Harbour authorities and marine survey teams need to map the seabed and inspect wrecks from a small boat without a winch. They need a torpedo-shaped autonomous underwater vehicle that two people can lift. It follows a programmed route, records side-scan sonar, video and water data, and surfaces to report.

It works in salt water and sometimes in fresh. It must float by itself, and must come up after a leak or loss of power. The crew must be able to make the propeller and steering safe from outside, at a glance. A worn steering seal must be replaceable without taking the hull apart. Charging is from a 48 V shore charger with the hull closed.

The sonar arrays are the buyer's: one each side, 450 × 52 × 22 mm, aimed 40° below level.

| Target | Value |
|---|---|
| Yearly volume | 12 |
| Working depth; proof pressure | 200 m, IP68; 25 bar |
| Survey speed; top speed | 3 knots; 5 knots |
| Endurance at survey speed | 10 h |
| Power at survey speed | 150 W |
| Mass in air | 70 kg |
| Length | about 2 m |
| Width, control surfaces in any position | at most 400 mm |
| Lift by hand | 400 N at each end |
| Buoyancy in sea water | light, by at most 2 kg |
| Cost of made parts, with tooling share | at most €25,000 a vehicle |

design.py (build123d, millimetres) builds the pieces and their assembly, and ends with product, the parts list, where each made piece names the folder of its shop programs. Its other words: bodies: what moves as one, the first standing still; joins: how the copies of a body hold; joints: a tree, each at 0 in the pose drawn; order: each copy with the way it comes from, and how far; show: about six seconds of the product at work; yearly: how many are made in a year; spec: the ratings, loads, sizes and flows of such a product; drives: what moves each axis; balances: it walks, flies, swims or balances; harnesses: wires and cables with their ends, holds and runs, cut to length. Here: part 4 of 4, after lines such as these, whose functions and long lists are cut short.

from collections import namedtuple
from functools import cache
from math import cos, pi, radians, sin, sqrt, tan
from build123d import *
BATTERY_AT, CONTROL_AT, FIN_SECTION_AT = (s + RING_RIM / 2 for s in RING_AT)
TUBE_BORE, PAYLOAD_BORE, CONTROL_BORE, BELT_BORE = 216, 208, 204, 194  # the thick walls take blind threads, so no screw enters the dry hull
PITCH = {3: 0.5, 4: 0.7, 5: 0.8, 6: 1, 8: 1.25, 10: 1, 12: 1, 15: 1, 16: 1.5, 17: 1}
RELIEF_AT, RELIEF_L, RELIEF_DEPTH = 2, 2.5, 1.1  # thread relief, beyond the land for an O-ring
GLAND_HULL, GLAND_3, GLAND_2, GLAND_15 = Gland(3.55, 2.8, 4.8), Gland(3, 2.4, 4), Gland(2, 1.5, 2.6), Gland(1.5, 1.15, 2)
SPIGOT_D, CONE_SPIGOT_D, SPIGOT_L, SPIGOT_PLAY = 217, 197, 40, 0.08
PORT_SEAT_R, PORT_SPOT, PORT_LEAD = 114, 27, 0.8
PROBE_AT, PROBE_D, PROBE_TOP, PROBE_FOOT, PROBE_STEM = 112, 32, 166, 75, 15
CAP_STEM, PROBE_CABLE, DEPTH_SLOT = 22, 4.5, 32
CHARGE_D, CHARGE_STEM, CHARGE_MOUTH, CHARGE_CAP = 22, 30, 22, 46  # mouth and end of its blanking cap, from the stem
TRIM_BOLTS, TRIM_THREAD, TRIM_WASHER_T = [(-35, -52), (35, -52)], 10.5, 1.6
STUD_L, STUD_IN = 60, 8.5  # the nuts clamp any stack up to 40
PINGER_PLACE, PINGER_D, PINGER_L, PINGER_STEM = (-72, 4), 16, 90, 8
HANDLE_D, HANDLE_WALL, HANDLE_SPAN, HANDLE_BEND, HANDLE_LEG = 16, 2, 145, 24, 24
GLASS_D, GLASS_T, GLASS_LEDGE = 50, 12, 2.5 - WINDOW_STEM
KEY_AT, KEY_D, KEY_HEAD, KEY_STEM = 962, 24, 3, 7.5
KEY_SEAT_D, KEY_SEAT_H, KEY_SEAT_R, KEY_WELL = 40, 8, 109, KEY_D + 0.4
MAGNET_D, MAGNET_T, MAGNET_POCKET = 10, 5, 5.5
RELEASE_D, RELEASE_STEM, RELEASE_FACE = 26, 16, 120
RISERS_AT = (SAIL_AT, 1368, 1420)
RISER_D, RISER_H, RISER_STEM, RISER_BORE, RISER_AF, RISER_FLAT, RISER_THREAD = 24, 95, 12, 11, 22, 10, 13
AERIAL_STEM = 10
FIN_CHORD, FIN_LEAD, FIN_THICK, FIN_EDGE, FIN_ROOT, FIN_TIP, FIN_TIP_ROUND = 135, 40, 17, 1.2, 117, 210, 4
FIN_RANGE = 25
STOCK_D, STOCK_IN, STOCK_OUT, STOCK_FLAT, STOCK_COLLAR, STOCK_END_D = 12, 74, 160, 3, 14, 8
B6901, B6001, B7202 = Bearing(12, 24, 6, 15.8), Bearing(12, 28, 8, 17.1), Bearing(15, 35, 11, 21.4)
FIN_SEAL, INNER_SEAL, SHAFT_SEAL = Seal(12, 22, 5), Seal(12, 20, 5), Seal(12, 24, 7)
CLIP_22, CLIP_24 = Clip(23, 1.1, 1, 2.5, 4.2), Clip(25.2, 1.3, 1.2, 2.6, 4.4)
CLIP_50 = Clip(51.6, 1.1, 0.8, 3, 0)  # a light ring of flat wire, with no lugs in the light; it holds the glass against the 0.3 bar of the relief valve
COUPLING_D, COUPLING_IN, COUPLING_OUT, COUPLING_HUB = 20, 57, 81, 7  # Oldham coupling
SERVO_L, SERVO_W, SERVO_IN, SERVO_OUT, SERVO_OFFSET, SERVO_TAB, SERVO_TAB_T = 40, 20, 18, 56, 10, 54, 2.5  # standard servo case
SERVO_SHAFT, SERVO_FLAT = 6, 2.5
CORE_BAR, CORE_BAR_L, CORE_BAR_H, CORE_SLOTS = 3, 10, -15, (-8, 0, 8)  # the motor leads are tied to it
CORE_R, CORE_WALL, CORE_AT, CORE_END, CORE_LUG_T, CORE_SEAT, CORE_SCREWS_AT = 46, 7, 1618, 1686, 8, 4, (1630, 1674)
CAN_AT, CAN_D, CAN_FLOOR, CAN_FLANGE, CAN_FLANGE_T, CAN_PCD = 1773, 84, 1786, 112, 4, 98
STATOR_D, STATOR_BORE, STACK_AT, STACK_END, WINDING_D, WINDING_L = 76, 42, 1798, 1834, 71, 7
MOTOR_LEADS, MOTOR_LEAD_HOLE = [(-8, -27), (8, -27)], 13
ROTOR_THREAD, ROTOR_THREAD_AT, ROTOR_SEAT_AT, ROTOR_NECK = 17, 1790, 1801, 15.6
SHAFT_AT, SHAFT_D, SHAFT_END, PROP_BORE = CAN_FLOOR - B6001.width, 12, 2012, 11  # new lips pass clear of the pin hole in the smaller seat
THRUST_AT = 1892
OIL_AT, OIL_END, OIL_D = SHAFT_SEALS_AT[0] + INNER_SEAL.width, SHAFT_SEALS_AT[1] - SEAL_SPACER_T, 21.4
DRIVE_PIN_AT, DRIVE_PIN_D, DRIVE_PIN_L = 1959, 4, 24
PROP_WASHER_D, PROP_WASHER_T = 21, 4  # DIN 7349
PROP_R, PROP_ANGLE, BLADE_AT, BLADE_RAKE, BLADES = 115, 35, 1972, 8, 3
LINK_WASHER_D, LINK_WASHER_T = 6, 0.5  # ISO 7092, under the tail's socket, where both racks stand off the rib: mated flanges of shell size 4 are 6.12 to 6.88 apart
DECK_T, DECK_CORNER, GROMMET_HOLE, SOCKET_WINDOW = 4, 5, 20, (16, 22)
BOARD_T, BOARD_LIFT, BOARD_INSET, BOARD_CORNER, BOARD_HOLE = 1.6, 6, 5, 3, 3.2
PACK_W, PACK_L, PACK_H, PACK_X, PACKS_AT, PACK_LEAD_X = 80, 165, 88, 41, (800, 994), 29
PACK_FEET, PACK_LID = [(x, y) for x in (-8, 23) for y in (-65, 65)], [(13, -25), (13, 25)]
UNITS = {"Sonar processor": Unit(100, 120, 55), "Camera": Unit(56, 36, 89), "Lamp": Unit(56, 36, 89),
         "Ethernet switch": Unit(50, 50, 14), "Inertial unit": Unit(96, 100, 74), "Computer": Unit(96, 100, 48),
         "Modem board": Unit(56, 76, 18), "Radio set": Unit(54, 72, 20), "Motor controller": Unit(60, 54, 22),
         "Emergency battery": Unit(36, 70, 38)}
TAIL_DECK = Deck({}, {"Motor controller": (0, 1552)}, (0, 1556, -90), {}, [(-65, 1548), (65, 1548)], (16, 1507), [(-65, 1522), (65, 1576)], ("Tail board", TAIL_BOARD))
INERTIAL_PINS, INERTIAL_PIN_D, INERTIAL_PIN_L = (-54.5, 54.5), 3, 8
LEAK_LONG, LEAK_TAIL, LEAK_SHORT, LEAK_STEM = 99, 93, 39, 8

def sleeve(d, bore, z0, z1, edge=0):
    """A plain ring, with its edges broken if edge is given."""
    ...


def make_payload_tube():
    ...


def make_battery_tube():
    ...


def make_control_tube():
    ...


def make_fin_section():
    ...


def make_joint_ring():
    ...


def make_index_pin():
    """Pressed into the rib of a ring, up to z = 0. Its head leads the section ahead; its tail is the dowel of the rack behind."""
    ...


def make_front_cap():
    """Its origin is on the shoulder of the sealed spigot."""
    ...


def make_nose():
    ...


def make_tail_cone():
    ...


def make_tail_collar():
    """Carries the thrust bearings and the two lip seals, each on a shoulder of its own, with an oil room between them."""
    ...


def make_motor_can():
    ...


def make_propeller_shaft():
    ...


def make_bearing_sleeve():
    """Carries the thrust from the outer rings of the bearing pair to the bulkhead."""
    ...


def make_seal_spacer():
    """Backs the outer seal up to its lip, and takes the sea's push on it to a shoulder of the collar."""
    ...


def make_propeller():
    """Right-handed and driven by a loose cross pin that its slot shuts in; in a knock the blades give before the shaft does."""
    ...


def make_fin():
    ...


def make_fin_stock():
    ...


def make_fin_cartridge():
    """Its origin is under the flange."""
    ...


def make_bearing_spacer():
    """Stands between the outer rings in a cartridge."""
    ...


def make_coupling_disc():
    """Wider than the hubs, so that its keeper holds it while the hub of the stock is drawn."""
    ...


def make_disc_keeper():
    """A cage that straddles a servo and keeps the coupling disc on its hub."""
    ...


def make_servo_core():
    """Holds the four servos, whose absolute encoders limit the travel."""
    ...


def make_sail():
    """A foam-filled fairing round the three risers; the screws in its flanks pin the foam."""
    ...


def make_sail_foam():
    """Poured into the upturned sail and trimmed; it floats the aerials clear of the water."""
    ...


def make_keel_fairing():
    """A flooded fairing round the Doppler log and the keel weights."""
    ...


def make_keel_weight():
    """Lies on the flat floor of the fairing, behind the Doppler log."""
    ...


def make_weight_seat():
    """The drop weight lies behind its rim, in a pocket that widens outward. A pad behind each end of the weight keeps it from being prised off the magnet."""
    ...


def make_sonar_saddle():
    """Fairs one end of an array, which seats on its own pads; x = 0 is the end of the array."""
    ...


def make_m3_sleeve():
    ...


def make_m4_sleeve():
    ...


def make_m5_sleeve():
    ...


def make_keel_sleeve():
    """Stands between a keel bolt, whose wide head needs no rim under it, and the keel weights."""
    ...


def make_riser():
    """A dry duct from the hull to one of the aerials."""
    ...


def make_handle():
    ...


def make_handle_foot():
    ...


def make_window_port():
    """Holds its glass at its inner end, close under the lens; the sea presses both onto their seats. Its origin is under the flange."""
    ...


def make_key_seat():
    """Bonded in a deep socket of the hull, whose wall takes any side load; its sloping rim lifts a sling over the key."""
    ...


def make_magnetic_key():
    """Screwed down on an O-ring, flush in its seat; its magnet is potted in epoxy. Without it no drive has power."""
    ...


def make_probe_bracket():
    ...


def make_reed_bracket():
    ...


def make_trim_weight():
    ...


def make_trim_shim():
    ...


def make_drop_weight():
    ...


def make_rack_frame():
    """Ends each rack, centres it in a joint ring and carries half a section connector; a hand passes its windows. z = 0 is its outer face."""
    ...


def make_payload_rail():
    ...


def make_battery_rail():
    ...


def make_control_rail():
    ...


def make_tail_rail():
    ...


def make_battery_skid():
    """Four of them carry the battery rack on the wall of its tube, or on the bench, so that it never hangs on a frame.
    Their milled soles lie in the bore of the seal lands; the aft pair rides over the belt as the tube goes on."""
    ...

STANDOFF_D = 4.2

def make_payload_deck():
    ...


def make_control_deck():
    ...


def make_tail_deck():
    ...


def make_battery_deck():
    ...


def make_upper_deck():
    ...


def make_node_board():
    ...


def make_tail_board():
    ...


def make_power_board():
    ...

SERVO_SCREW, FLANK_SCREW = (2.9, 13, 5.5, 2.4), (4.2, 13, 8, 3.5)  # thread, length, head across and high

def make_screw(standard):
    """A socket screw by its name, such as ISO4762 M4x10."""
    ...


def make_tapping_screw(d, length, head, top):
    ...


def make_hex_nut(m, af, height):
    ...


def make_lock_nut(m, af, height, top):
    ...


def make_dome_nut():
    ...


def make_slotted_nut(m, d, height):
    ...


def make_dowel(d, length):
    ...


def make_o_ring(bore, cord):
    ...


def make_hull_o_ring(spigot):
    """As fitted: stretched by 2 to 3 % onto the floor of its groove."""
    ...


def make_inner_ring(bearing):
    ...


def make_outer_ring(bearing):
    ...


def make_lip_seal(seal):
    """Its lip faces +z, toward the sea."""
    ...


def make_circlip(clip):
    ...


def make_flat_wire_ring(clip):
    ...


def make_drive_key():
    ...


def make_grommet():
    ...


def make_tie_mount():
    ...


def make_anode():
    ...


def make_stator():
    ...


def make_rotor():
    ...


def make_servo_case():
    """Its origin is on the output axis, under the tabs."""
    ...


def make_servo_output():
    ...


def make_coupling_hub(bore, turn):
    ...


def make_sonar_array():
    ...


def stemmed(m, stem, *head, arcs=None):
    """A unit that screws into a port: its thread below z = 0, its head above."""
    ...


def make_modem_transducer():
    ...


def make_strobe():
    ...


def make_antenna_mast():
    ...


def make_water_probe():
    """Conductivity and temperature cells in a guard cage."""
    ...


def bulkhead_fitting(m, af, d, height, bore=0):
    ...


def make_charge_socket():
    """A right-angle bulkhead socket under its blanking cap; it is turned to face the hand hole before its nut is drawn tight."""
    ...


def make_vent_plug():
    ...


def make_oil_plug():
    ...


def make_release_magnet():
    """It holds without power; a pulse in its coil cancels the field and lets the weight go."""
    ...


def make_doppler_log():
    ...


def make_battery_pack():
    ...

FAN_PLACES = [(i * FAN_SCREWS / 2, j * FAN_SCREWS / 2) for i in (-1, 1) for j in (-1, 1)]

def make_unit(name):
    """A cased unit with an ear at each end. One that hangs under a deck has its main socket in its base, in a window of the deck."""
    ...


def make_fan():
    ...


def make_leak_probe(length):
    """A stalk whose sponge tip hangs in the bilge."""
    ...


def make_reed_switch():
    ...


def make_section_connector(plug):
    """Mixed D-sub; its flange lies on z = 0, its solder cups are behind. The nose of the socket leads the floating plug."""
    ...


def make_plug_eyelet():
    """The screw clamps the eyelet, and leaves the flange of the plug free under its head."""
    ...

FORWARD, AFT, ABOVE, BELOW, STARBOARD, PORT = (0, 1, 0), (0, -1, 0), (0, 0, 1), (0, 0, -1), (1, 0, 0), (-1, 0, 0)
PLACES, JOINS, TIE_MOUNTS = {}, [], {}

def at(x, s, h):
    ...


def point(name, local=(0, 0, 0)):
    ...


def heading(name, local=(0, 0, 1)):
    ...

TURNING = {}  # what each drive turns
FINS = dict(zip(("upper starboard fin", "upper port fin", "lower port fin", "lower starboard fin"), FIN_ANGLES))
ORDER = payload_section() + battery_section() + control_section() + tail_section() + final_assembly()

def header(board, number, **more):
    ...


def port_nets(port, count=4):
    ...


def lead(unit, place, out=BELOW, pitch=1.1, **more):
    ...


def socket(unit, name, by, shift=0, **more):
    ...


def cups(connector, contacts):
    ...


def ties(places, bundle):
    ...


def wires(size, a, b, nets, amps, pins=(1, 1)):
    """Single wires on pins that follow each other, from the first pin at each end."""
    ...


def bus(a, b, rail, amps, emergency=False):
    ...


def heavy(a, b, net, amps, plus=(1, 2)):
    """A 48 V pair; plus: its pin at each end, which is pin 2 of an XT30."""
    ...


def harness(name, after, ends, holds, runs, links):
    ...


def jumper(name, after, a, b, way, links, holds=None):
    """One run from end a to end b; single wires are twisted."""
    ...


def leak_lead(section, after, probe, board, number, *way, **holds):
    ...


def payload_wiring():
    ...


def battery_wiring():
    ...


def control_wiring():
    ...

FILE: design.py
def tail_wiring():
    node, front, drive, after = "Tail board-1", "Section socket-3", "Motor controller-1", "@tail rack"
    (port, s), (starboard, _) = TAIL_DECK.grommets
    winding = lambda k, pitch: lead("Stator-1", (*MOTOR_LEADS[k], -WINDING_L), pitch=pitch)
    bar = {f"t{k}": {"tie": "Servo core-1", "at": at(x, CORE_END - CORE_BAR_L / 2, CORE_BAR_H + r), "along": AFT} for k, (x, r) in enumerate(((-4, 3.2), (4, 1.4)))}
    through_core = lambda k: [116, at(MOTOR_LEADS[k][0], CAN_AT - 4, MOTOR_LEADS[k][1]), f"t{k}", (89, 97)[k]]
    servos = [jumper(f"Servo {k}", after, lead(f"Servo case-{k}", (-SERVO_OFFSET - SERVO_L / 2, 0, SERVO_IN + 6 - CORE_R), (-1, 0, 0), row=FORWARD), header(node, n + 4), way,
                     wires("AWG24 PTFE", "a", "b", port_nets(n), 0.4))
              for k, (n, *way) in enumerate(((3, 65, at(15, 1598, 36)), (4, 70, at(-2, 1600, 38)),
                                             (5, 95, at(-24, 1610, 0), at(-14, 1594, 34)), (2, 95, at(26, 1610, 0), at(25, 1598, 36))), 1)]
    return [jumper("Tail bus", after, cups(front, "bus"), header(node, 1), [115, at(4, 1514, 26), at(30, 1548, 46)], bus("a", "b", "+12V", 0.1)),
            jumper("Drive rail", after, cups(front, "power"), header(node, 2), [70, at(-17, 1505, 26), at(-13, 1515, 46)], heavy("a", "b", "THRUST", 8.7)),
            jumper("Thruster supply", after, header(node, 4), socket(drive, "supply", "XT30"), [85, at(-40, 1514, 46), at(-60, 1505, 24), "t1", 60, at(port, s, 2)],
                   heavy("a", "b", "THRUST", 7.3, (2, 2)), ties(TAIL_DECK.ties[:1], 6)),
            jumper("Thruster data", after, socket(drive, "data", "JST PH 4"), header(node, 5), [70, at(starboard, s, 2), "t1", 72, at(46, 1598, 34)],
                   wires("AWG24 PTFE", "a", "b", port_nets(1), 0.1), ties(TAIL_DECK.ties[1:], 3)),
            harness("Motor", after, {"winding": winding(0, 3), "sensors": winding(1, 1), "phases": socket(drive, "phases", "MR30", fitted_in_place=True),
                                     "halls": socket(drive, "halls", "JST PH 5", fitted_in_place=True)}, bar,
                    [{"via": [a, *through_core(k), b], "cover": "twisted"} for k, (a, b) in enumerate((("winding", "phases"), ("sensors", "halls")))],
                    wires("AWG16 silicone", "winding", "phases", ["U", "V", "W"], 8) + wires("AWG26 PTFE", "sensors", "halls", ["+5V", "GND", "H1", "H2", "H3"], 0.02)),
            *servos, leak_lead("Tail", after, "Tail leak probe-1", node, 3, 75, at(22, 1516, 30), at(38, 1538, 32))]


HARNESSES = payload_wiring() + battery_wiring() + control_wiring() + tail_wiring()

# ================================================================ Assembly

SCREWS = {"Joint screw": "ISO10642 M5x12", "Cone screw": "ISO10642 M5x16", "Sunk screw": "ISO10642 M4x12", "Cartridge screw": "ISO10642 M4x10",
          "Rack screw": "ISO4762 M4x10", "Reed screw": "ISO4762 M3x10", "Log screw": "ISO4762 M4x12", "Long screw": "ISO4762 M4x20",
          "Small screw": "ISO4762 M3x6", "Fin screw": "ISO4762 M3x12", "Fan screw": "ISO4762 M3x16", "Fairing screw": "ISO4762 M5x12",
          "Hull bolt": "ISO7380 M5x10", "Keel bolt": "ISO7380 M5x30", "Connector screw": "ISO7380 M3x5", "Skid screw": "ISO4762 M4x16",
          "Blanking screw": "ISO10642 M5x10", "Short blanking screw": "ISO10642 M5x8", "Set screw": "ISO4026 M4x6"}
O_RINGS = {"Hull O-ring": (206, 3.55), "Cone O-ring": (187.5, 3.55), "Collar O-ring": (71, 3), "Cartridge O-ring": (29.5, 1.5),
           "Backup O-ring": (11.5, 1.5), "Stem O-ring": (11.5, 1.5), "M10 O-ring": (10, 2), "M12 O-ring": (12, 2), "M16 O-ring": (16, 2),
           "Port O-ring": (56, 2), "Glass O-ring": (49.5, 2), "Log O-ring": (29, 2)}


def placed(piece, shape):
    return [place * shape for place in PLACES[piece]]


if __name__ == "__main__":
    assembly = Compound(children=[
        *placed("Nose", make_nose()),  # Nose
        *placed("Front cap", make_front_cap()),  # Front cap
        *placed("Payload tube", make_payload_tube()),  # Payload tube
        *placed("Battery tube", make_battery_tube()),  # Battery tube
        *placed("Control tube", make_control_tube()),  # Control tube
        *placed("Fin section", make_fin_section()),  # Fin section
        *placed("Joint ring", make_joint_ring()),  # Joint ring
        *placed("Index pin", make_index_pin()),  # Index pin
        *placed("Tail cone", make_tail_cone()),  # Tail cone
        *placed("Tail collar", make_tail_collar()),  # Tail collar
        *placed("Motor can", make_motor_can()),  # Motor can
        *placed("Propeller shaft", make_propeller_shaft()),  # Propeller shaft
        *placed("Bearing sleeve", make_bearing_sleeve()),  # Bearing sleeve
        *placed("Seal spacer", make_seal_spacer()),  # Seal spacer
        *placed("Propeller", make_propeller()),  # Propeller
        *placed("Fin", make_fin()),  # Fin
        *placed("Fin stock", make_fin_stock()),  # Fin stock
        *placed("Fin cartridge", make_fin_cartridge()),  # Fin cartridge
        *placed("Bearing spacer", make_bearing_spacer()),  # Bearing spacer
        *placed("Servo core", make_servo_core()),  # Servo core
        *placed("Coupling disc", make_coupling_disc()),  # Coupling disc
        *placed("Disc keeper", make_disc_keeper()),  # Disc keeper
        *placed("Sail", make_sail()),  # Sail
        *placed("Keel fairing", make_keel_fairing()),  # Keel fairing
        *placed("Weight seat", make_weight_seat()),  # Weight seat
        *placed("Sonar saddle", make_sonar_saddle()),  # Sonar saddle
        *placed("Riser", make_riser()),  # Riser
        *placed("Handle", make_handle()),  # Handle
        *placed("Handle foot", make_handle_foot()),  # Handle foot
        *placed("Window port", make_window_port()),  # Window port
        *placed("Key seat", make_key_seat()),  # Key seat
        *placed("Magnetic key", make_magnetic_key()),  # Magnetic key
        *placed("Probe bracket", make_probe_bracket()),  # Probe bracket
        *placed("Reed bracket", make_reed_bracket()),  # Reed bracket
        *placed("Trim weight", make_trim_weight()),  # Trim weight
        *placed("Trim shim", make_trim_shim()),  # Trim shim
        *placed("Keel weight", make_keel_weight()),  # Keel weight
        *placed("Keel sleeve", make_keel_sleeve()),  # Keel sleeve
        *placed("M3 sleeve", make_m3_sleeve()),  # M3 sleeve
        *placed("M4 sleeve", make_m4_sleeve()),  # M4 sleeve
        *placed("M5 sleeve", make_m5_sleeve()),  # M5 sleeve
        *placed("Drop weight", make_drop_weight()),  # Drop weight
        *placed("Rack frame", make_rack_frame()),  # Rack frame
        *placed("Payload rail", make_payload_rail()),  # Payload rail
        *placed("Battery rail", make_battery_rail()),  # Battery rail
        *placed("Battery skid", make_battery_skid()),  # Battery skid
        *placed("Control rail", make_control_rail()),  # Control rail
        *placed("Tail rail", make_tail_rail()),  # Tail rail
        *placed("Payload deck", make_payload_deck()),  # Payload deck
        *placed("Battery deck", make_battery_deck()),  # Battery deck
        *placed("Upper deck", make_upper_deck()),  # Upper deck
        *placed("Control deck", make_control_deck()),  # Control deck
        *placed("Tail deck", make_tail_deck()),  # Tail deck
        *placed("Node board", make_node_board()),  # Node board
        *placed("Tail board", make_tail_board()),  # Tail board
        *placed("Power board", make_power_board()),  # Power board
        *placed("Stator", make_stator()),  # Stator
        *placed("Rotor", make_rotor()),  # Rotor
        *placed("Servo case", make_servo_case()),  # Servo case
        *placed("Servo output", make_servo_output()),  # Servo output
        *placed("Thrust bearing inner", make_inner_ring(B7202)),  # Thrust bearing inner
        *placed("Thrust bearing outer", make_outer_ring(B7202)),  # Thrust bearing outer
        *placed("Motor bearing inner", make_inner_ring(B6001)),  # Motor bearing inner
        *placed("Motor bearing outer", make_outer_ring(B6001)),  # Motor bearing outer
        *placed("Fin bearing inner", make_inner_ring(B6901)),  # Fin bearing inner
        *placed("Fin bearing outer", make_outer_ring(B6901)),  # Fin bearing outer
        *placed("Shaft seal", make_lip_seal(SHAFT_SEAL)),  # Shaft seal
        *placed("Inner seal", make_lip_seal(INNER_SEAL)),  # Inner seal
        *placed("Seal oil", sleeve(INNER_SEAL.d, SHAFT_D + 0.2, 0, OIL_END - OIL_AT)),  # Seal oil
        *placed("Oil plug", make_oil_plug()),  # Oil plug
        *placed("Fin seal", make_lip_seal(FIN_SEAL)),  # Fin seal
        *placed("Shaft circlip", make_circlip(CLIP_24)),  # Shaft circlip
        *placed("Fin circlip", make_circlip(CLIP_22)),  # Fin circlip
        *placed("Window circlip", make_flat_wire_ring(CLIP_50)),  # Window circlip
        *placed("Shaft nut", make_slotted_nut(15, 24, 8.6)),  # Shaft nut
        *placed("Rotor nut", make_slotted_nut(ROTOR_THREAD, 28, 5)),  # Rotor nut
        *placed("Probe nut", make_hex_nut(16, 24, 8)),  # Probe nut
        *placed("Dome nut", make_dome_nut()),  # Dome nut
        *placed("Propeller washer", sleeve(PROP_WASHER_D, 8.4, 0, PROP_WASHER_T)),  # Propeller washer
        *placed("Trim washer", sleeve(16, 8.4, 0, TRIM_WASHER_T)),  # Trim washer
        *placed("Trim bolt", sleeve(8, 0, -STUD_L, 0, 0.6)),  # Trim bolt
        *placed("Trim nut", make_lock_nut(8, 13, 6.8, 9.2)),  # Trim nut
        *placed("Keel nut", make_lock_nut(5, 8, 4.7, 6.2)),  # Keel nut
        *placed("Drive key", make_drive_key()),  # Drive key
        *placed("Drive pin", make_dowel(DRIVE_PIN_D, DRIVE_PIN_L)),  # Drive pin
        *placed("Servo hub", make_coupling_hub(SERVO_SHAFT, 0)),  # Servo hub
        *placed("Stock hub", make_coupling_hub(STOCK_END_D, 90)),  # Stock hub
        *placed("Sail foam", make_sail_foam()),  # Sail foam
        *placed("Inertial pin", make_dowel(INERTIAL_PIN_D, INERTIAL_PIN_L)),  # Inertial pin
        *placed("Servo screw", make_tapping_screw(*SERVO_SCREW)),  # Servo screw
        *placed("Flank screw", make_tapping_screw(*FLANK_SCREW)),  # Flank screw
        *placed("Standoff", sleeve(STANDOFF_D, 3, 0, DECK_T + BOARD_LIFT)),  # Standoff
        *placed("Grommet", make_grommet()),  # Grommet
        *placed("Tie mount", make_tie_mount()),  # Tie mount
        *placed("Key magnet", sleeve(MAGNET_D, 0, 0, MAGNET_T, 0.2)),  # Key magnet
        *placed("Window glass", sleeve(GLASS_D, 0, 0, GLASS_T, 0.5)),  # Window glass
        *placed("Anode", make_anode()),  # Anode
        *placed("Battery pack", make_battery_pack()),  # Battery pack
        *placed("Emergency battery", make_unit("Emergency battery")),  # Emergency battery
        *placed("Sonar processor", make_unit("Sonar processor")),  # Sonar processor
        *placed("Camera", make_unit("Camera")),  # Camera
        *placed("Lamp", make_unit("Lamp")),  # Lamp
        *placed("Ethernet switch", make_unit("Ethernet switch")),  # Ethernet switch
        *placed("Inertial unit", make_unit("Inertial unit")),  # Inertial unit
        *placed("Computer", make_unit("Computer")),  # Computer
        *placed("Modem board", make_unit("Modem board")),  # Modem board
        *placed("Radio set", make_unit("Radio set")),  # Radio set
        *placed("Motor controller", make_unit("Motor controller")),  # Motor controller
        *placed("Fan", make_fan()),  # Fan
        *placed("Sonar array", make_sonar_array()),  # Sonar array
        *placed("Doppler log", make_doppler_log()),  # Doppler log
        *placed("Modem transducer", make_modem_transducer()),  # Modem transducer
        *placed("Strobe", make_strobe()),  # Strobe
        *placed("Antenna mast", make_antenna_mast()),  # Antenna mast
        *placed("Water probe", make_water_probe()),  # Water probe
        *placed("Depth sensor", bulkhead_fitting(10, 19, 18, 14)),  # Depth sensor
        *placed("Penetrator", bulkhead_fitting(10, 19, 15, 16, PROBE_CABLE + 0.2)),  # Penetrator
        *placed("Charge socket", make_charge_socket()),  # Charge socket
        *placed("Vent plug", make_vent_plug()),  # Vent plug
        *placed("Release magnet", make_release_magnet()),  # Release magnet
        *placed("Pinger", stemmed(8, PINGER_STEM, (PINGER_D / 2, 0), (PINGER_D / 2, PINGER_L, 2))),  # Pinger
        *placed("Leak probe", make_leak_probe(LEAK_LONG)),  # Leak probe
        *placed("Tail leak probe", make_leak_probe(LEAK_TAIL)),  # Tail leak probe
        *placed("Short leak probe", make_leak_probe(LEAK_SHORT)),  # Short leak probe
        *placed("Reed switch", make_reed_switch()),  # Reed switch
        *placed("Section plug", make_section_connector(True)),  # Section plug
        *placed("Plug eyelet", make_plug_eyelet()),  # Plug eyelet
        *placed("Section socket", make_section_connector(False)),  # Section socket
        *placed("Socket washer", sleeve(LINK_WASHER_D, 3.2, 0, LINK_WASHER_T)),  # Socket washer
        *placed("Joint screw", make_screw(SCREWS["Joint screw"])),  # Joint screw
        *placed("Cone screw", make_screw(SCREWS["Cone screw"])),  # Cone screw
        *placed("Sunk screw", make_screw(SCREWS["Sunk screw"])),  # Sunk screw
        *placed("Cartridge screw", make_screw(SCREWS["Cartridge screw"])),  # Cartridge screw
        *placed("Rack screw", make_screw(SCREWS["Rack screw"])),  # Rack screw
        *placed("Reed screw", make_screw(SCREWS["Reed screw"])),  # Reed screw
        *placed("Log screw", make_screw(SCREWS["Log screw"])),  # Log screw
        *placed("Long screw", make_screw(SCREWS["Long screw"])),  # Long screw
        *placed("Small screw", make_screw(SCREWS["Small screw"])),  # Small screw
        *placed("Fin screw", make_screw(SCREWS["Fin screw"])),  # Fin screw
        *placed("Fan screw", make_screw(SCREWS["Fan screw"])),  # Fan screw
        *placed("Fairing screw", make_screw(SCREWS["Fairing screw"])),  # Fairing screw
        *placed("Hull bolt", make_screw(SCREWS["Hull bolt"])),  # Hull bolt
        *placed("Keel bolt", make_screw(SCREWS["Keel bolt"])),  # Keel bolt
        *placed("Skid screw", make_screw(SCREWS["Skid screw"])),  # Skid screw
        *placed("Blanking screw", make_screw(SCREWS["Blanking screw"])),  # Blanking screw
        *placed("Short blanking screw", make_screw(SCREWS["Short blanking screw"])),  # Short blanking screw
        *placed("Connector screw", make_screw(SCREWS["Connector screw"])),  # Connector screw
        *placed("Set screw", make_screw(SCREWS["Set screw"])),  # Set screw
        *placed("Hull O-ring", make_hull_o_ring(SPIGOT_D)),  # Hull O-ring
        *placed("Cone O-ring", make_hull_o_ring(CONE_SPIGOT_D)),  # Cone O-ring
        *placed("Collar O-ring", make_o_ring(*O_RINGS["Collar O-ring"])),  # Collar O-ring
        *placed("Cartridge O-ring", make_o_ring(*O_RINGS["Cartridge O-ring"])),  # Cartridge O-ring
        *placed("Backup O-ring", make_o_ring(*O_RINGS["Backup O-ring"])),  # Backup O-ring
        *placed("Stem O-ring", make_o_ring(*O_RINGS["Stem O-ring"])),  # Stem O-ring
        *placed("M10 O-ring", make_o_ring(*O_RINGS["M10 O-ring"])),  # M10 O-ring
        *placed("M12 O-ring", make_o_ring(*O_RINGS["M12 O-ring"])),  # M12 O-ring
        *placed("M16 O-ring", make_o_ring(*O_RINGS["M16 O-ring"])),  # M16 O-ring
        *placed("Port O-ring", make_o_ring(*O_RINGS["Port O-ring"])),  # Port O-ring
        *placed("Glass O-ring", make_o_ring(*O_RINGS["Glass O-ring"])),  # Glass O-ring
        *placed("Log O-ring", make_o_ring(*O_RINGS["Log O-ring"])),  # Log O-ring
    ])

ALLOY, SHEET, STAINLESS, ACETAL = "aluminium 6061-T6", "aluminium 5052-H32", "stainless steel 316", "acetal (POM)"
NYLON = "PA12"
BRONZE = "phosphor bronze"
BLACK, MATT_BLACK, BLACK_PLASTIC, PALE, BRIGHT, RUBBER = "black paint", "#202326 paint", "black plastic", "aluminium", "stainless steel", "black rubber"
A4 = {"finish": BRIGHT, "material": STAINLESS}
MOTOR = "frameless brushless motor 76 x 36 with Hall sensors, 48 V 350 W, 2.2 N m"
SERVO = "brushless servo 12 V 0.4 A, 1.2 A peak, steel gears 280:1, absolute output encoder, RS-485, 2 N m"
COUPLING = "Oldham coupling hub 20 x 7, stainless, tongue 5 x 5, bore {}"
PLUG = "blind-mate D-sub plug 21WA4 on float-mount eyelets, 20 A and 7.5 A contacts"
THRUST_BEARING = "angular-contact ball bearing 7202 B, 15x35x11, paired back to back"


def made(folder, material, finish, **more):
    return {"folder": folder, "material": material, "finish": finish, **more}


def bought(name, finish=None, grams=None, **more):
    return {key: value for key, value in {"bought": name, "finish": finish, "grams": grams, **more}.items() if value}


def thread(male, m, z0, z1, x=0, y=0):
    return {"male": male, "d": m, "pitch": PITCH[m], "from": [x, y, z0], "to": [x, y, z1]}


def hub_thread(bore):
    return {**thread(False, 4, 0, 0), "from": [-COUPLING_D / 2, 0, COUPLING_HUB / 2], "to": [-bore / 2, 0, COUPLING_HUB / 2]}


def helm(pitch, yaw, turns):
    """The four fins of the X mixed for pitch and yaw, with the propeller running."""
    return {**dict(zip(FINS, (pitch + yaw, yaw - pitch, -pitch - yaw, pitch - yaw))), "propeller": 360 * turns}


product = {
    "name": "Portable seabed-survey AUV",
    "yearly": 12,
    "pieces": {
        "Nose": made("nose", ACETAL, BLACK_PLASTIC),
        "Front cap": made("front_cap", ALLOY, BLACK),
        "Payload tube": made("payload_tube", ALLOY, BLACK),
        "Battery tube": made("battery_tube", ALLOY, BLACK),
        "Control tube": made("control_tube", ALLOY, BLACK, threads=[{**thread(False, 16, 0, 0), "from": [0, PORT_SEAT_R - GLAND_2.depth, s - CONTROL_AT], "to": [0, CONTROL_BORE / 2, s - CONTROL_AT]} for s in RISERS_AT]),
        "Fin section": made("fin_section", ALLOY, BLACK),
        "Joint ring": made("joint_ring", ALLOY, PALE),
        "Index pin": made("index_pin", STAINLESS, BRIGHT),
        "Tail cone": made("tail_cone", ALLOY, MATT_BLACK),
        "Tail collar": made("tail_collar", ALLOY, PALE),
        "Motor can": made("motor_can", ALLOY, PALE),
        "Propeller shaft": made("propeller_shaft", STAINLESS, BRIGHT),
        "Bearing sleeve": made("bearing_sleeve", ALLOY, PALE),
        "Seal spacer": made("seal_spacer", STAINLESS, BRIGHT),
        "Propeller": made("propeller", NYLON, BLACK),
        "Fin": made("fin", NYLON, BLACK_PLASTIC),
        "Fin stock": made("fin_stock", STAINLESS, BRIGHT),
        "Fin cartridge": made("fin_cartridge", ALLOY, MATT_BLACK),
        "Bearing spacer": made("bearing_spacer", ALLOY, PALE),
        "Servo core": made("servo_core", NYLON, "white plastic"),
        "Coupling disc": made("coupling_disc", BRONZE, BRONZE),

        "Disc keeper": made("disc_keeper", NYLON, "white plastic"),
        "Sail": made("sail", NYLON, BLACK_PLASTIC),
        "Keel fairing": made("keel_fairing", NYLON, BLACK_PLASTIC),
        "Weight seat": made("weight_seat", NYLON, BLACK_PLASTIC),
        "Sonar saddle": made("sonar_saddle", NYLON, BLACK_PLASTIC),
        "Riser": made("riser", ALLOY, MATT_BLACK, threads=[thread(True, 16, -RELIEF_AT - RELIEF_L, -RISER_STEM)]),
        "Handle": made("handle", STAINLESS, BLACK),
        "Handle foot": made("handle_foot", STAINLESS, BLACK),
        "Window port": made("window_port", ALLOY, MATT_BLACK),
        "Key seat": made("key_seat", ALLOY, BLACK, threads=[thread(False, 16, KEY_SEAT_H - GLAND_2.depth, 0)]),
        "Magnetic key": made("magnetic_key", STAINLESS, BRIGHT, threads=[thread(True, 16, -RELIEF_L, -KEY_STEM)]),
        "Probe bracket": made("probe_bracket", SHEET, PALE),
        "Reed bracket": made("reed_bracket", SHEET, PALE),
        "Trim weight": made("trim_weight", STAINLESS, BRIGHT),
        "Trim shim": made("trim_shim", STAINLESS, BRIGHT),
        "Keel weight": made("keel_weight", STAINLESS, BRIGHT),
        "Keel sleeve": made("keel_sleeve", STAINLESS, BRIGHT),
        "M3 sleeve": made("m3_sleeve", STAINLESS, BRIGHT),
        "M4 sleeve": made("m4_sleeve", STAINLESS, BRIGHT),
        "M5 sleeve": made("m5_sleeve", STAINLESS, BRIGHT),
        "Drop weight": made("drop_weight", "mild steel S235", "zinc steel"),
        "Rack frame": made("rack_frame", SHEET, PALE),
        "Payload rail": made("payload_rail", ALLOY, PALE),
        "Battery rail": made("battery_rail", ALLOY, PALE),
        "Battery skid": made("battery_skid", ACETAL, "white plastic"),
        "Control rail": made("control_rail", ALLOY, PALE),
        "Tail rail": made("tail_rail", ALLOY, PALE),
        "Payload deck": made("payload_deck", SHEET, PALE),
        "Battery deck": made("battery_deck", SHEET, PALE),
        "Upper deck": made("upper_deck", SHEET, PALE),
        "Control deck": made("control_deck", SHEET, PALE),
        "Tail deck": made("tail_deck", SHEET, PALE),
        "Node board": made("node_board", "FR4", "green plastic"),
        "Tail board": made("tail_board", "FR4", "green plastic"),
        "Power board": made("power_board", "FR4", "green plastic"),
        "Stator": bought(MOTOR, "copper", 820),
        "Rotor": bought(MOTOR, "blackened steel", 270),
        "Servo case": bought(SERVO, "#b8321e paint", 88),
        "Servo output": bought(SERVO, BRIGHT, 7),
        "Thrust bearing inner": bought(THRUST_BEARING, "steel", 15),
        "Thrust bearing outer": bought(THRUST_BEARING, "steel", 30),
        "Motor bearing inner": bought("BEARING 6001"),
        "Motor bearing outer": bought("BEARING 6001"),
        "Fin bearing inner": bought("BEARING 6901", BRIGHT),
        "Fin bearing outer": bought("BEARING 6901", BRIGHT),
        "Shaft seal": bought("pressure lip seal 12x24x7, 25 bar", RUBBER, 5, material="rubber FKM"),
        "Inner seal": bought("pressure lip seal 12x20x5, 25 bar", RUBBER, 3, material="rubber FKM"),
        "Seal oil": bought("white oil ISO VG 32, 2 ml", "clear", 1.7),
        "Oil plug": bought("screw plug M5 with bonded seal", BRIGHT, 2.5, material=STAINLESS, threads=[thread(True, 5, 0, -6.5)]),
        "Fin seal": bought("fabric-reinforced rotary lip seal 12x22x5, 25 bar", RUBBER, 2, material="rubber NBR"),
        "Shaft circlip": bought("circlip DIN 472 24x1.2", BRIGHT, 1.5, material=STAINLESS, flexible=True),
        "Fin circlip": bought("circlip DIN 472 22x1", BRIGHT, 1.1, material=STAINLESS, flexible=True),
        "Window circlip": bought("light-duty single-turn retaining ring for a 50 bore, flat wire 3 x 0.8", BRIGHT, 2.9, material=STAINLESS, flexible=True),
        "Shaft nut": bought("self-locking bearing nut GUK M15x1, nylon insert", "steel", 13, threads=[thread(False, 15, 0, 8.6)]),
        "Rotor nut": bought("bearing nut KM3 M17x1", "steel", 13, threads=[thread(False, ROTOR_THREAD, 0, 5)]),
        "Probe nut": bought("ISO4035 M16x1.5", **A4),
        "Dome nut": bought("self-locking cap nut DIN 986 M8, nylon insert", grams=10, threads=[thread(False, 8, 0, 13)], **A4),
        "Propeller washer": bought("thick washer DIN 7349 8.4", grams=9, **A4),
        "Trim washer": bought("ISO7089 M8", **A4),
        "Trim bolt": bought(f"ROD M8x{STUD_L}", **A4),
        "Trim nut": bought("ISO7040 M8", **A4),
        "Keel nut": bought("ISO7040 M5", **A4),
        "Drive key": bought("parallel key DIN 6885 A 6x6x25", "steel", 7),
        "Drive pin": bought("ISO2338 4x24", **A4),
        "Servo hub": bought(COUPLING.format(SERVO_SHAFT), BRIGHT, 17, threads=[hub_thread(SERVO_SHAFT)]),
        "Stock hub": bought(COUPLING.format(STOCK_END_D), BRIGHT, 16, threads=[hub_thread(STOCK_END_D)]),
        "Sail foam": bought("two-part polyurethane resin for rigid buoyancy foam, 400 kg/m3, 50 bar", "#d8c890 plastic", 520, material="foam"),
        "Inertial pin": bought("ISO2338 3x8", **A4),
        "Servo screw": bought("TAPPING 2.9x13", **A4),
        "Flank screw": bought("TAPPING 4.2x13", **A4),
        "Standoff": bought("STANDOFF M3x10"),
        "Grommet": bought("cable grommet 16 x 20", RUBBER, 1.5, material="rubber EPDM"),
        "Tie mount": bought("adhesive cable tie mount 12 x 12", "white plastic", 0.3, material="PA6"),
        "Key magnet": bought("MAGNET 10x5"),
        "Window glass": bought("borosilicate window 50 x 12", "clear", 53, material="glass"),
        "Anode": bought("zinc button anode 26 x 9", "zinc", 28, material="zinc"),
        "Battery pack": bought("lithium-ion battery pack 48 V 10.5 Ah 500 Wh, cased, with protection switch, thermistor, balancer and gauge on a CAN lead", "#2c5aa0 paint", 2900,
                               threads=[*(thread(False, 4, 0, 9, *p) for p in PACK_FEET), *(thread(False, 4, PACK_H, PACK_H - 9, *p) for p in PACK_LID)]),
        "Emergency battery": bought("lithium-ion battery 11.1 V 3.5 Ah with protection, thermistor and charger", "#e0b020 plastic", 170),
        "Sonar processor": bought("side-scan sonar processor 450/900 kHz, 12 V 20 W", "dark grey paint", 800),
        "Camera": bought("Ethernet video camera with 70 degree lens, 12 V 3 W", "black paint", 160),
        "Lamp": bought("LED lamp unit, 120 degree beam, with driver and heat sink, 12 V 8 W", "aluminium", 160),
        "Ethernet switch": bought("embedded four-port Ethernet switch, 12 V 1 W", "#1f4f8f plastic", 35),
        "Inertial unit": bought("fibre-optic inertial navigation unit, 12 V 10 W", "#c8a040 paint", 1300),
        "Computer": bought("PC/104 computer stack with solid-state disk, 12 V 15 W", "dark grey paint", 480, threads=[thread(False, 3, UNITS["Computer"].h, UNITS["Computer"].h - 8, *p) for p in FAN_PLACES]),
        "Modem board": bought("acoustic modem electronics, 12 V 8 W", "#2f6f4f paint", 90),
        "Radio set": bought("UHF, wireless LAN and GNSS radio set with beacon output, 12 V 5 W", "aluminium", 110),
        "Motor controller": bought("brushless motor controller 48 V 10 A, 20 A peak, RS-485", "#b8321e paint", 120),
        "Fan": bought("fan 40 x 10, 12 V 1 W", BLACK_PLASTIC, 15),
        "Sonar array": bought("side-scan sonar array 450/900 kHz, potted, with lead", "#15171a plastic", 1300),
        "Doppler log": bought("Doppler velocity log 1 MHz, 300 m, 12 V 4 W, with lead", MATT_BLACK, 750),
        "Modem transducer": bought("acoustic modem transducer, potted, with lead", "#1c2422 plastic", 380, threads=[thread(True, 12, 0, -AERIAL_STEM)]),
        "Strobe": bought("potted recovery strobe 12 V 1 W, with lead", "#303840 plastic", 30, threads=[thread(True, 12, 0, -AERIAL_STEM)]),
        "Antenna mast": bought("UHF, wireless LAN and GNSS antenna, potted in a glass-fibre tube", BLACK_PLASTIC, 55, threads=[thread(True, 12, 0, -AERIAL_STEM)]),
        "Water probe": bought("conductivity and temperature probe, RS-485, 12 V 0.5 W", MATT_BLACK, 160, threads=[thread(True, 16, 0, -PROBE_STEM)]),
        "Depth sensor": bought("pressure sensor 30 bar, RS-485, 12 V 0.2 W", BRIGHT, 40, threads=[thread(True, 10, 0, -CAP_STEM)]),
        "Penetrator": bought("subsea cable gland M10x1", BRIGHT, 30, threads=[thread(True, 10, 0, -CAP_STEM)]),
        "Charge socket": bought("right-angle subsea charge and data socket, 6 pins, 10 A, with blanking cap", MATT_BLACK, 90, threads=[thread(True, 16, 0, -CHARGE_STEM)]),
        "Vent plug": bought("pressure relief valve and vacuum port M10x1, opens outward at 0.3 bar", BRIGHT, 14, material=STAINLESS, threads=[thread(True, 10, 0, -8)]),
        "Release magnet": bought("potted permanent holding magnet 80 N with release coil 12 V 3 W", BRIGHT, 45, threads=[thread(True, 16, 0, -RELEASE_STEM)]),
        "Pinger": bought("self-contained locator pinger 37.5 kHz, with M8 stud", MATT_BLACK, 35, threads=[thread(True, 8, 0, -PINGER_STEM)]),
        "Leak probe": bought(f"bilge leak probe {LEAK_LONG} mm, with lead", "#d8d2c0 plastic", 6, threads=[thread(True, 6, 0, -LEAK_STEM)]),
        "Tail leak probe": bought(f"bilge leak probe {LEAK_TAIL} mm, with lead", "#d8d2c0 plastic", 6, threads=[thread(True, 6, 0, -LEAK_STEM)]),
        "Short leak probe": bought(f"bilge leak probe {LEAK_SHORT} mm, with lead", "#d8d2c0 plastic", 4, threads=[thread(True, 6, 0, -LEAK_STEM)]),
        "Reed switch": bought("reed switch, normally open, 200 V 0.5 A, with lead", BLACK_PLASTIC, 5),
        "Section plug": bought(PLUG, BRIGHT, 25),
        "Plug eyelet": bought(PLUG, BRIGHT, 0.1),
        "Section socket": bought("blind-mate D-sub socket 21WA4, 20 A and 7.5 A contacts", BRIGHT, 25),
        "Socket washer": bought("small washer ISO 7092 3.2", grams=0.1, **A4),
        **{name: bought(standard, **A4) for name, standard in SCREWS.items()},
        **{name: bought(f"ORING {bore}x{cord}", material="rubber NBR") for name, (bore, cord) in O_RINGS.items()},
    },
    "bodies": {"hull": [], **TURNING},  # the disc of each coupling also slides by the offset of its shafts
    "joins": JOINS,  # screws and nuts on metal also get medium threadlocker, and lip seals have their oversize in the rubber
    "joints": [{"name": "propeller", "type": "hinge", "on": "hull", "moves": "propeller", "at": at(0, THRUST_AT, 0), "axis": FORWARD},
               *({"name": name, "type": "hinge", "on": "hull", "moves": name, "at": point(f"Fin cartridge-{k}"), "axis": heading(f"Fin cartridge-{k}"),
                  "range": [-FIN_RANGE, FIN_RANGE]} for k, name in enumerate(FINS, 1))],
    "drives": [{"joint": "propeller", "by": ["Stator-1", "Rotor-1"], "rated": 2.2, "peak": 5, "speed": 7200, "brake": False},
               *({"joint": name, "by": [f"Servo case-{k}", f"Servo output-{k}"], "rated": 2, "peak": 5, "speed": 120, "brake": False} for k, name in enumerate(FINS, 1))],
    "balances": True,
    "harnesses": HARNESSES,
    "order": ORDER,
    "show": [{"move": helm(0, 0, 2), "seconds": 1, "steady": True},
             {"move": helm(FIN_RANGE, 0, 4), "seconds": 1, "steady": True},
             {"move": helm(-FIN_RANGE, 0, 6), "seconds": 1, "steady": True},
             {"move": helm(0, FIN_RANGE, 8), "seconds": 1, "steady": True},
             {"move": helm(0, -FIN_RANGE, 10), "seconds": 1, "steady": True},
             {"move": helm(0, 0, 12), "seconds": 1, "steady": True}],
    "spec": {"grams": 70000, "size": [None, 2000, None], "volts": 48, "watts": 150, "run_hours": 10, "ip": 68,  # watts: at the survey speed of 3 knots
             "loads": [{"on": "Fin-1", "newtons": 40, "way": heading("Fin-1", FORWARD), "at": point("Fin-1", (0, 0, (FIN_TIP - FIN_ROOT) / 2))},  # hard over at 5 knots
                       {"on": "Propeller-1", "newtons": 120, "way": FORWARD, "at": at(0, BLADE_AT, 0)},
                       *({"on": handle, "newtons": 400, "way": ABOVE, "at": point(handle, (HANDLE_SPAN / 2, 0, HANDLE_LEG + HANDLE_BEND))} for handle in ("Handle-1", "Handle-2"))]},
}
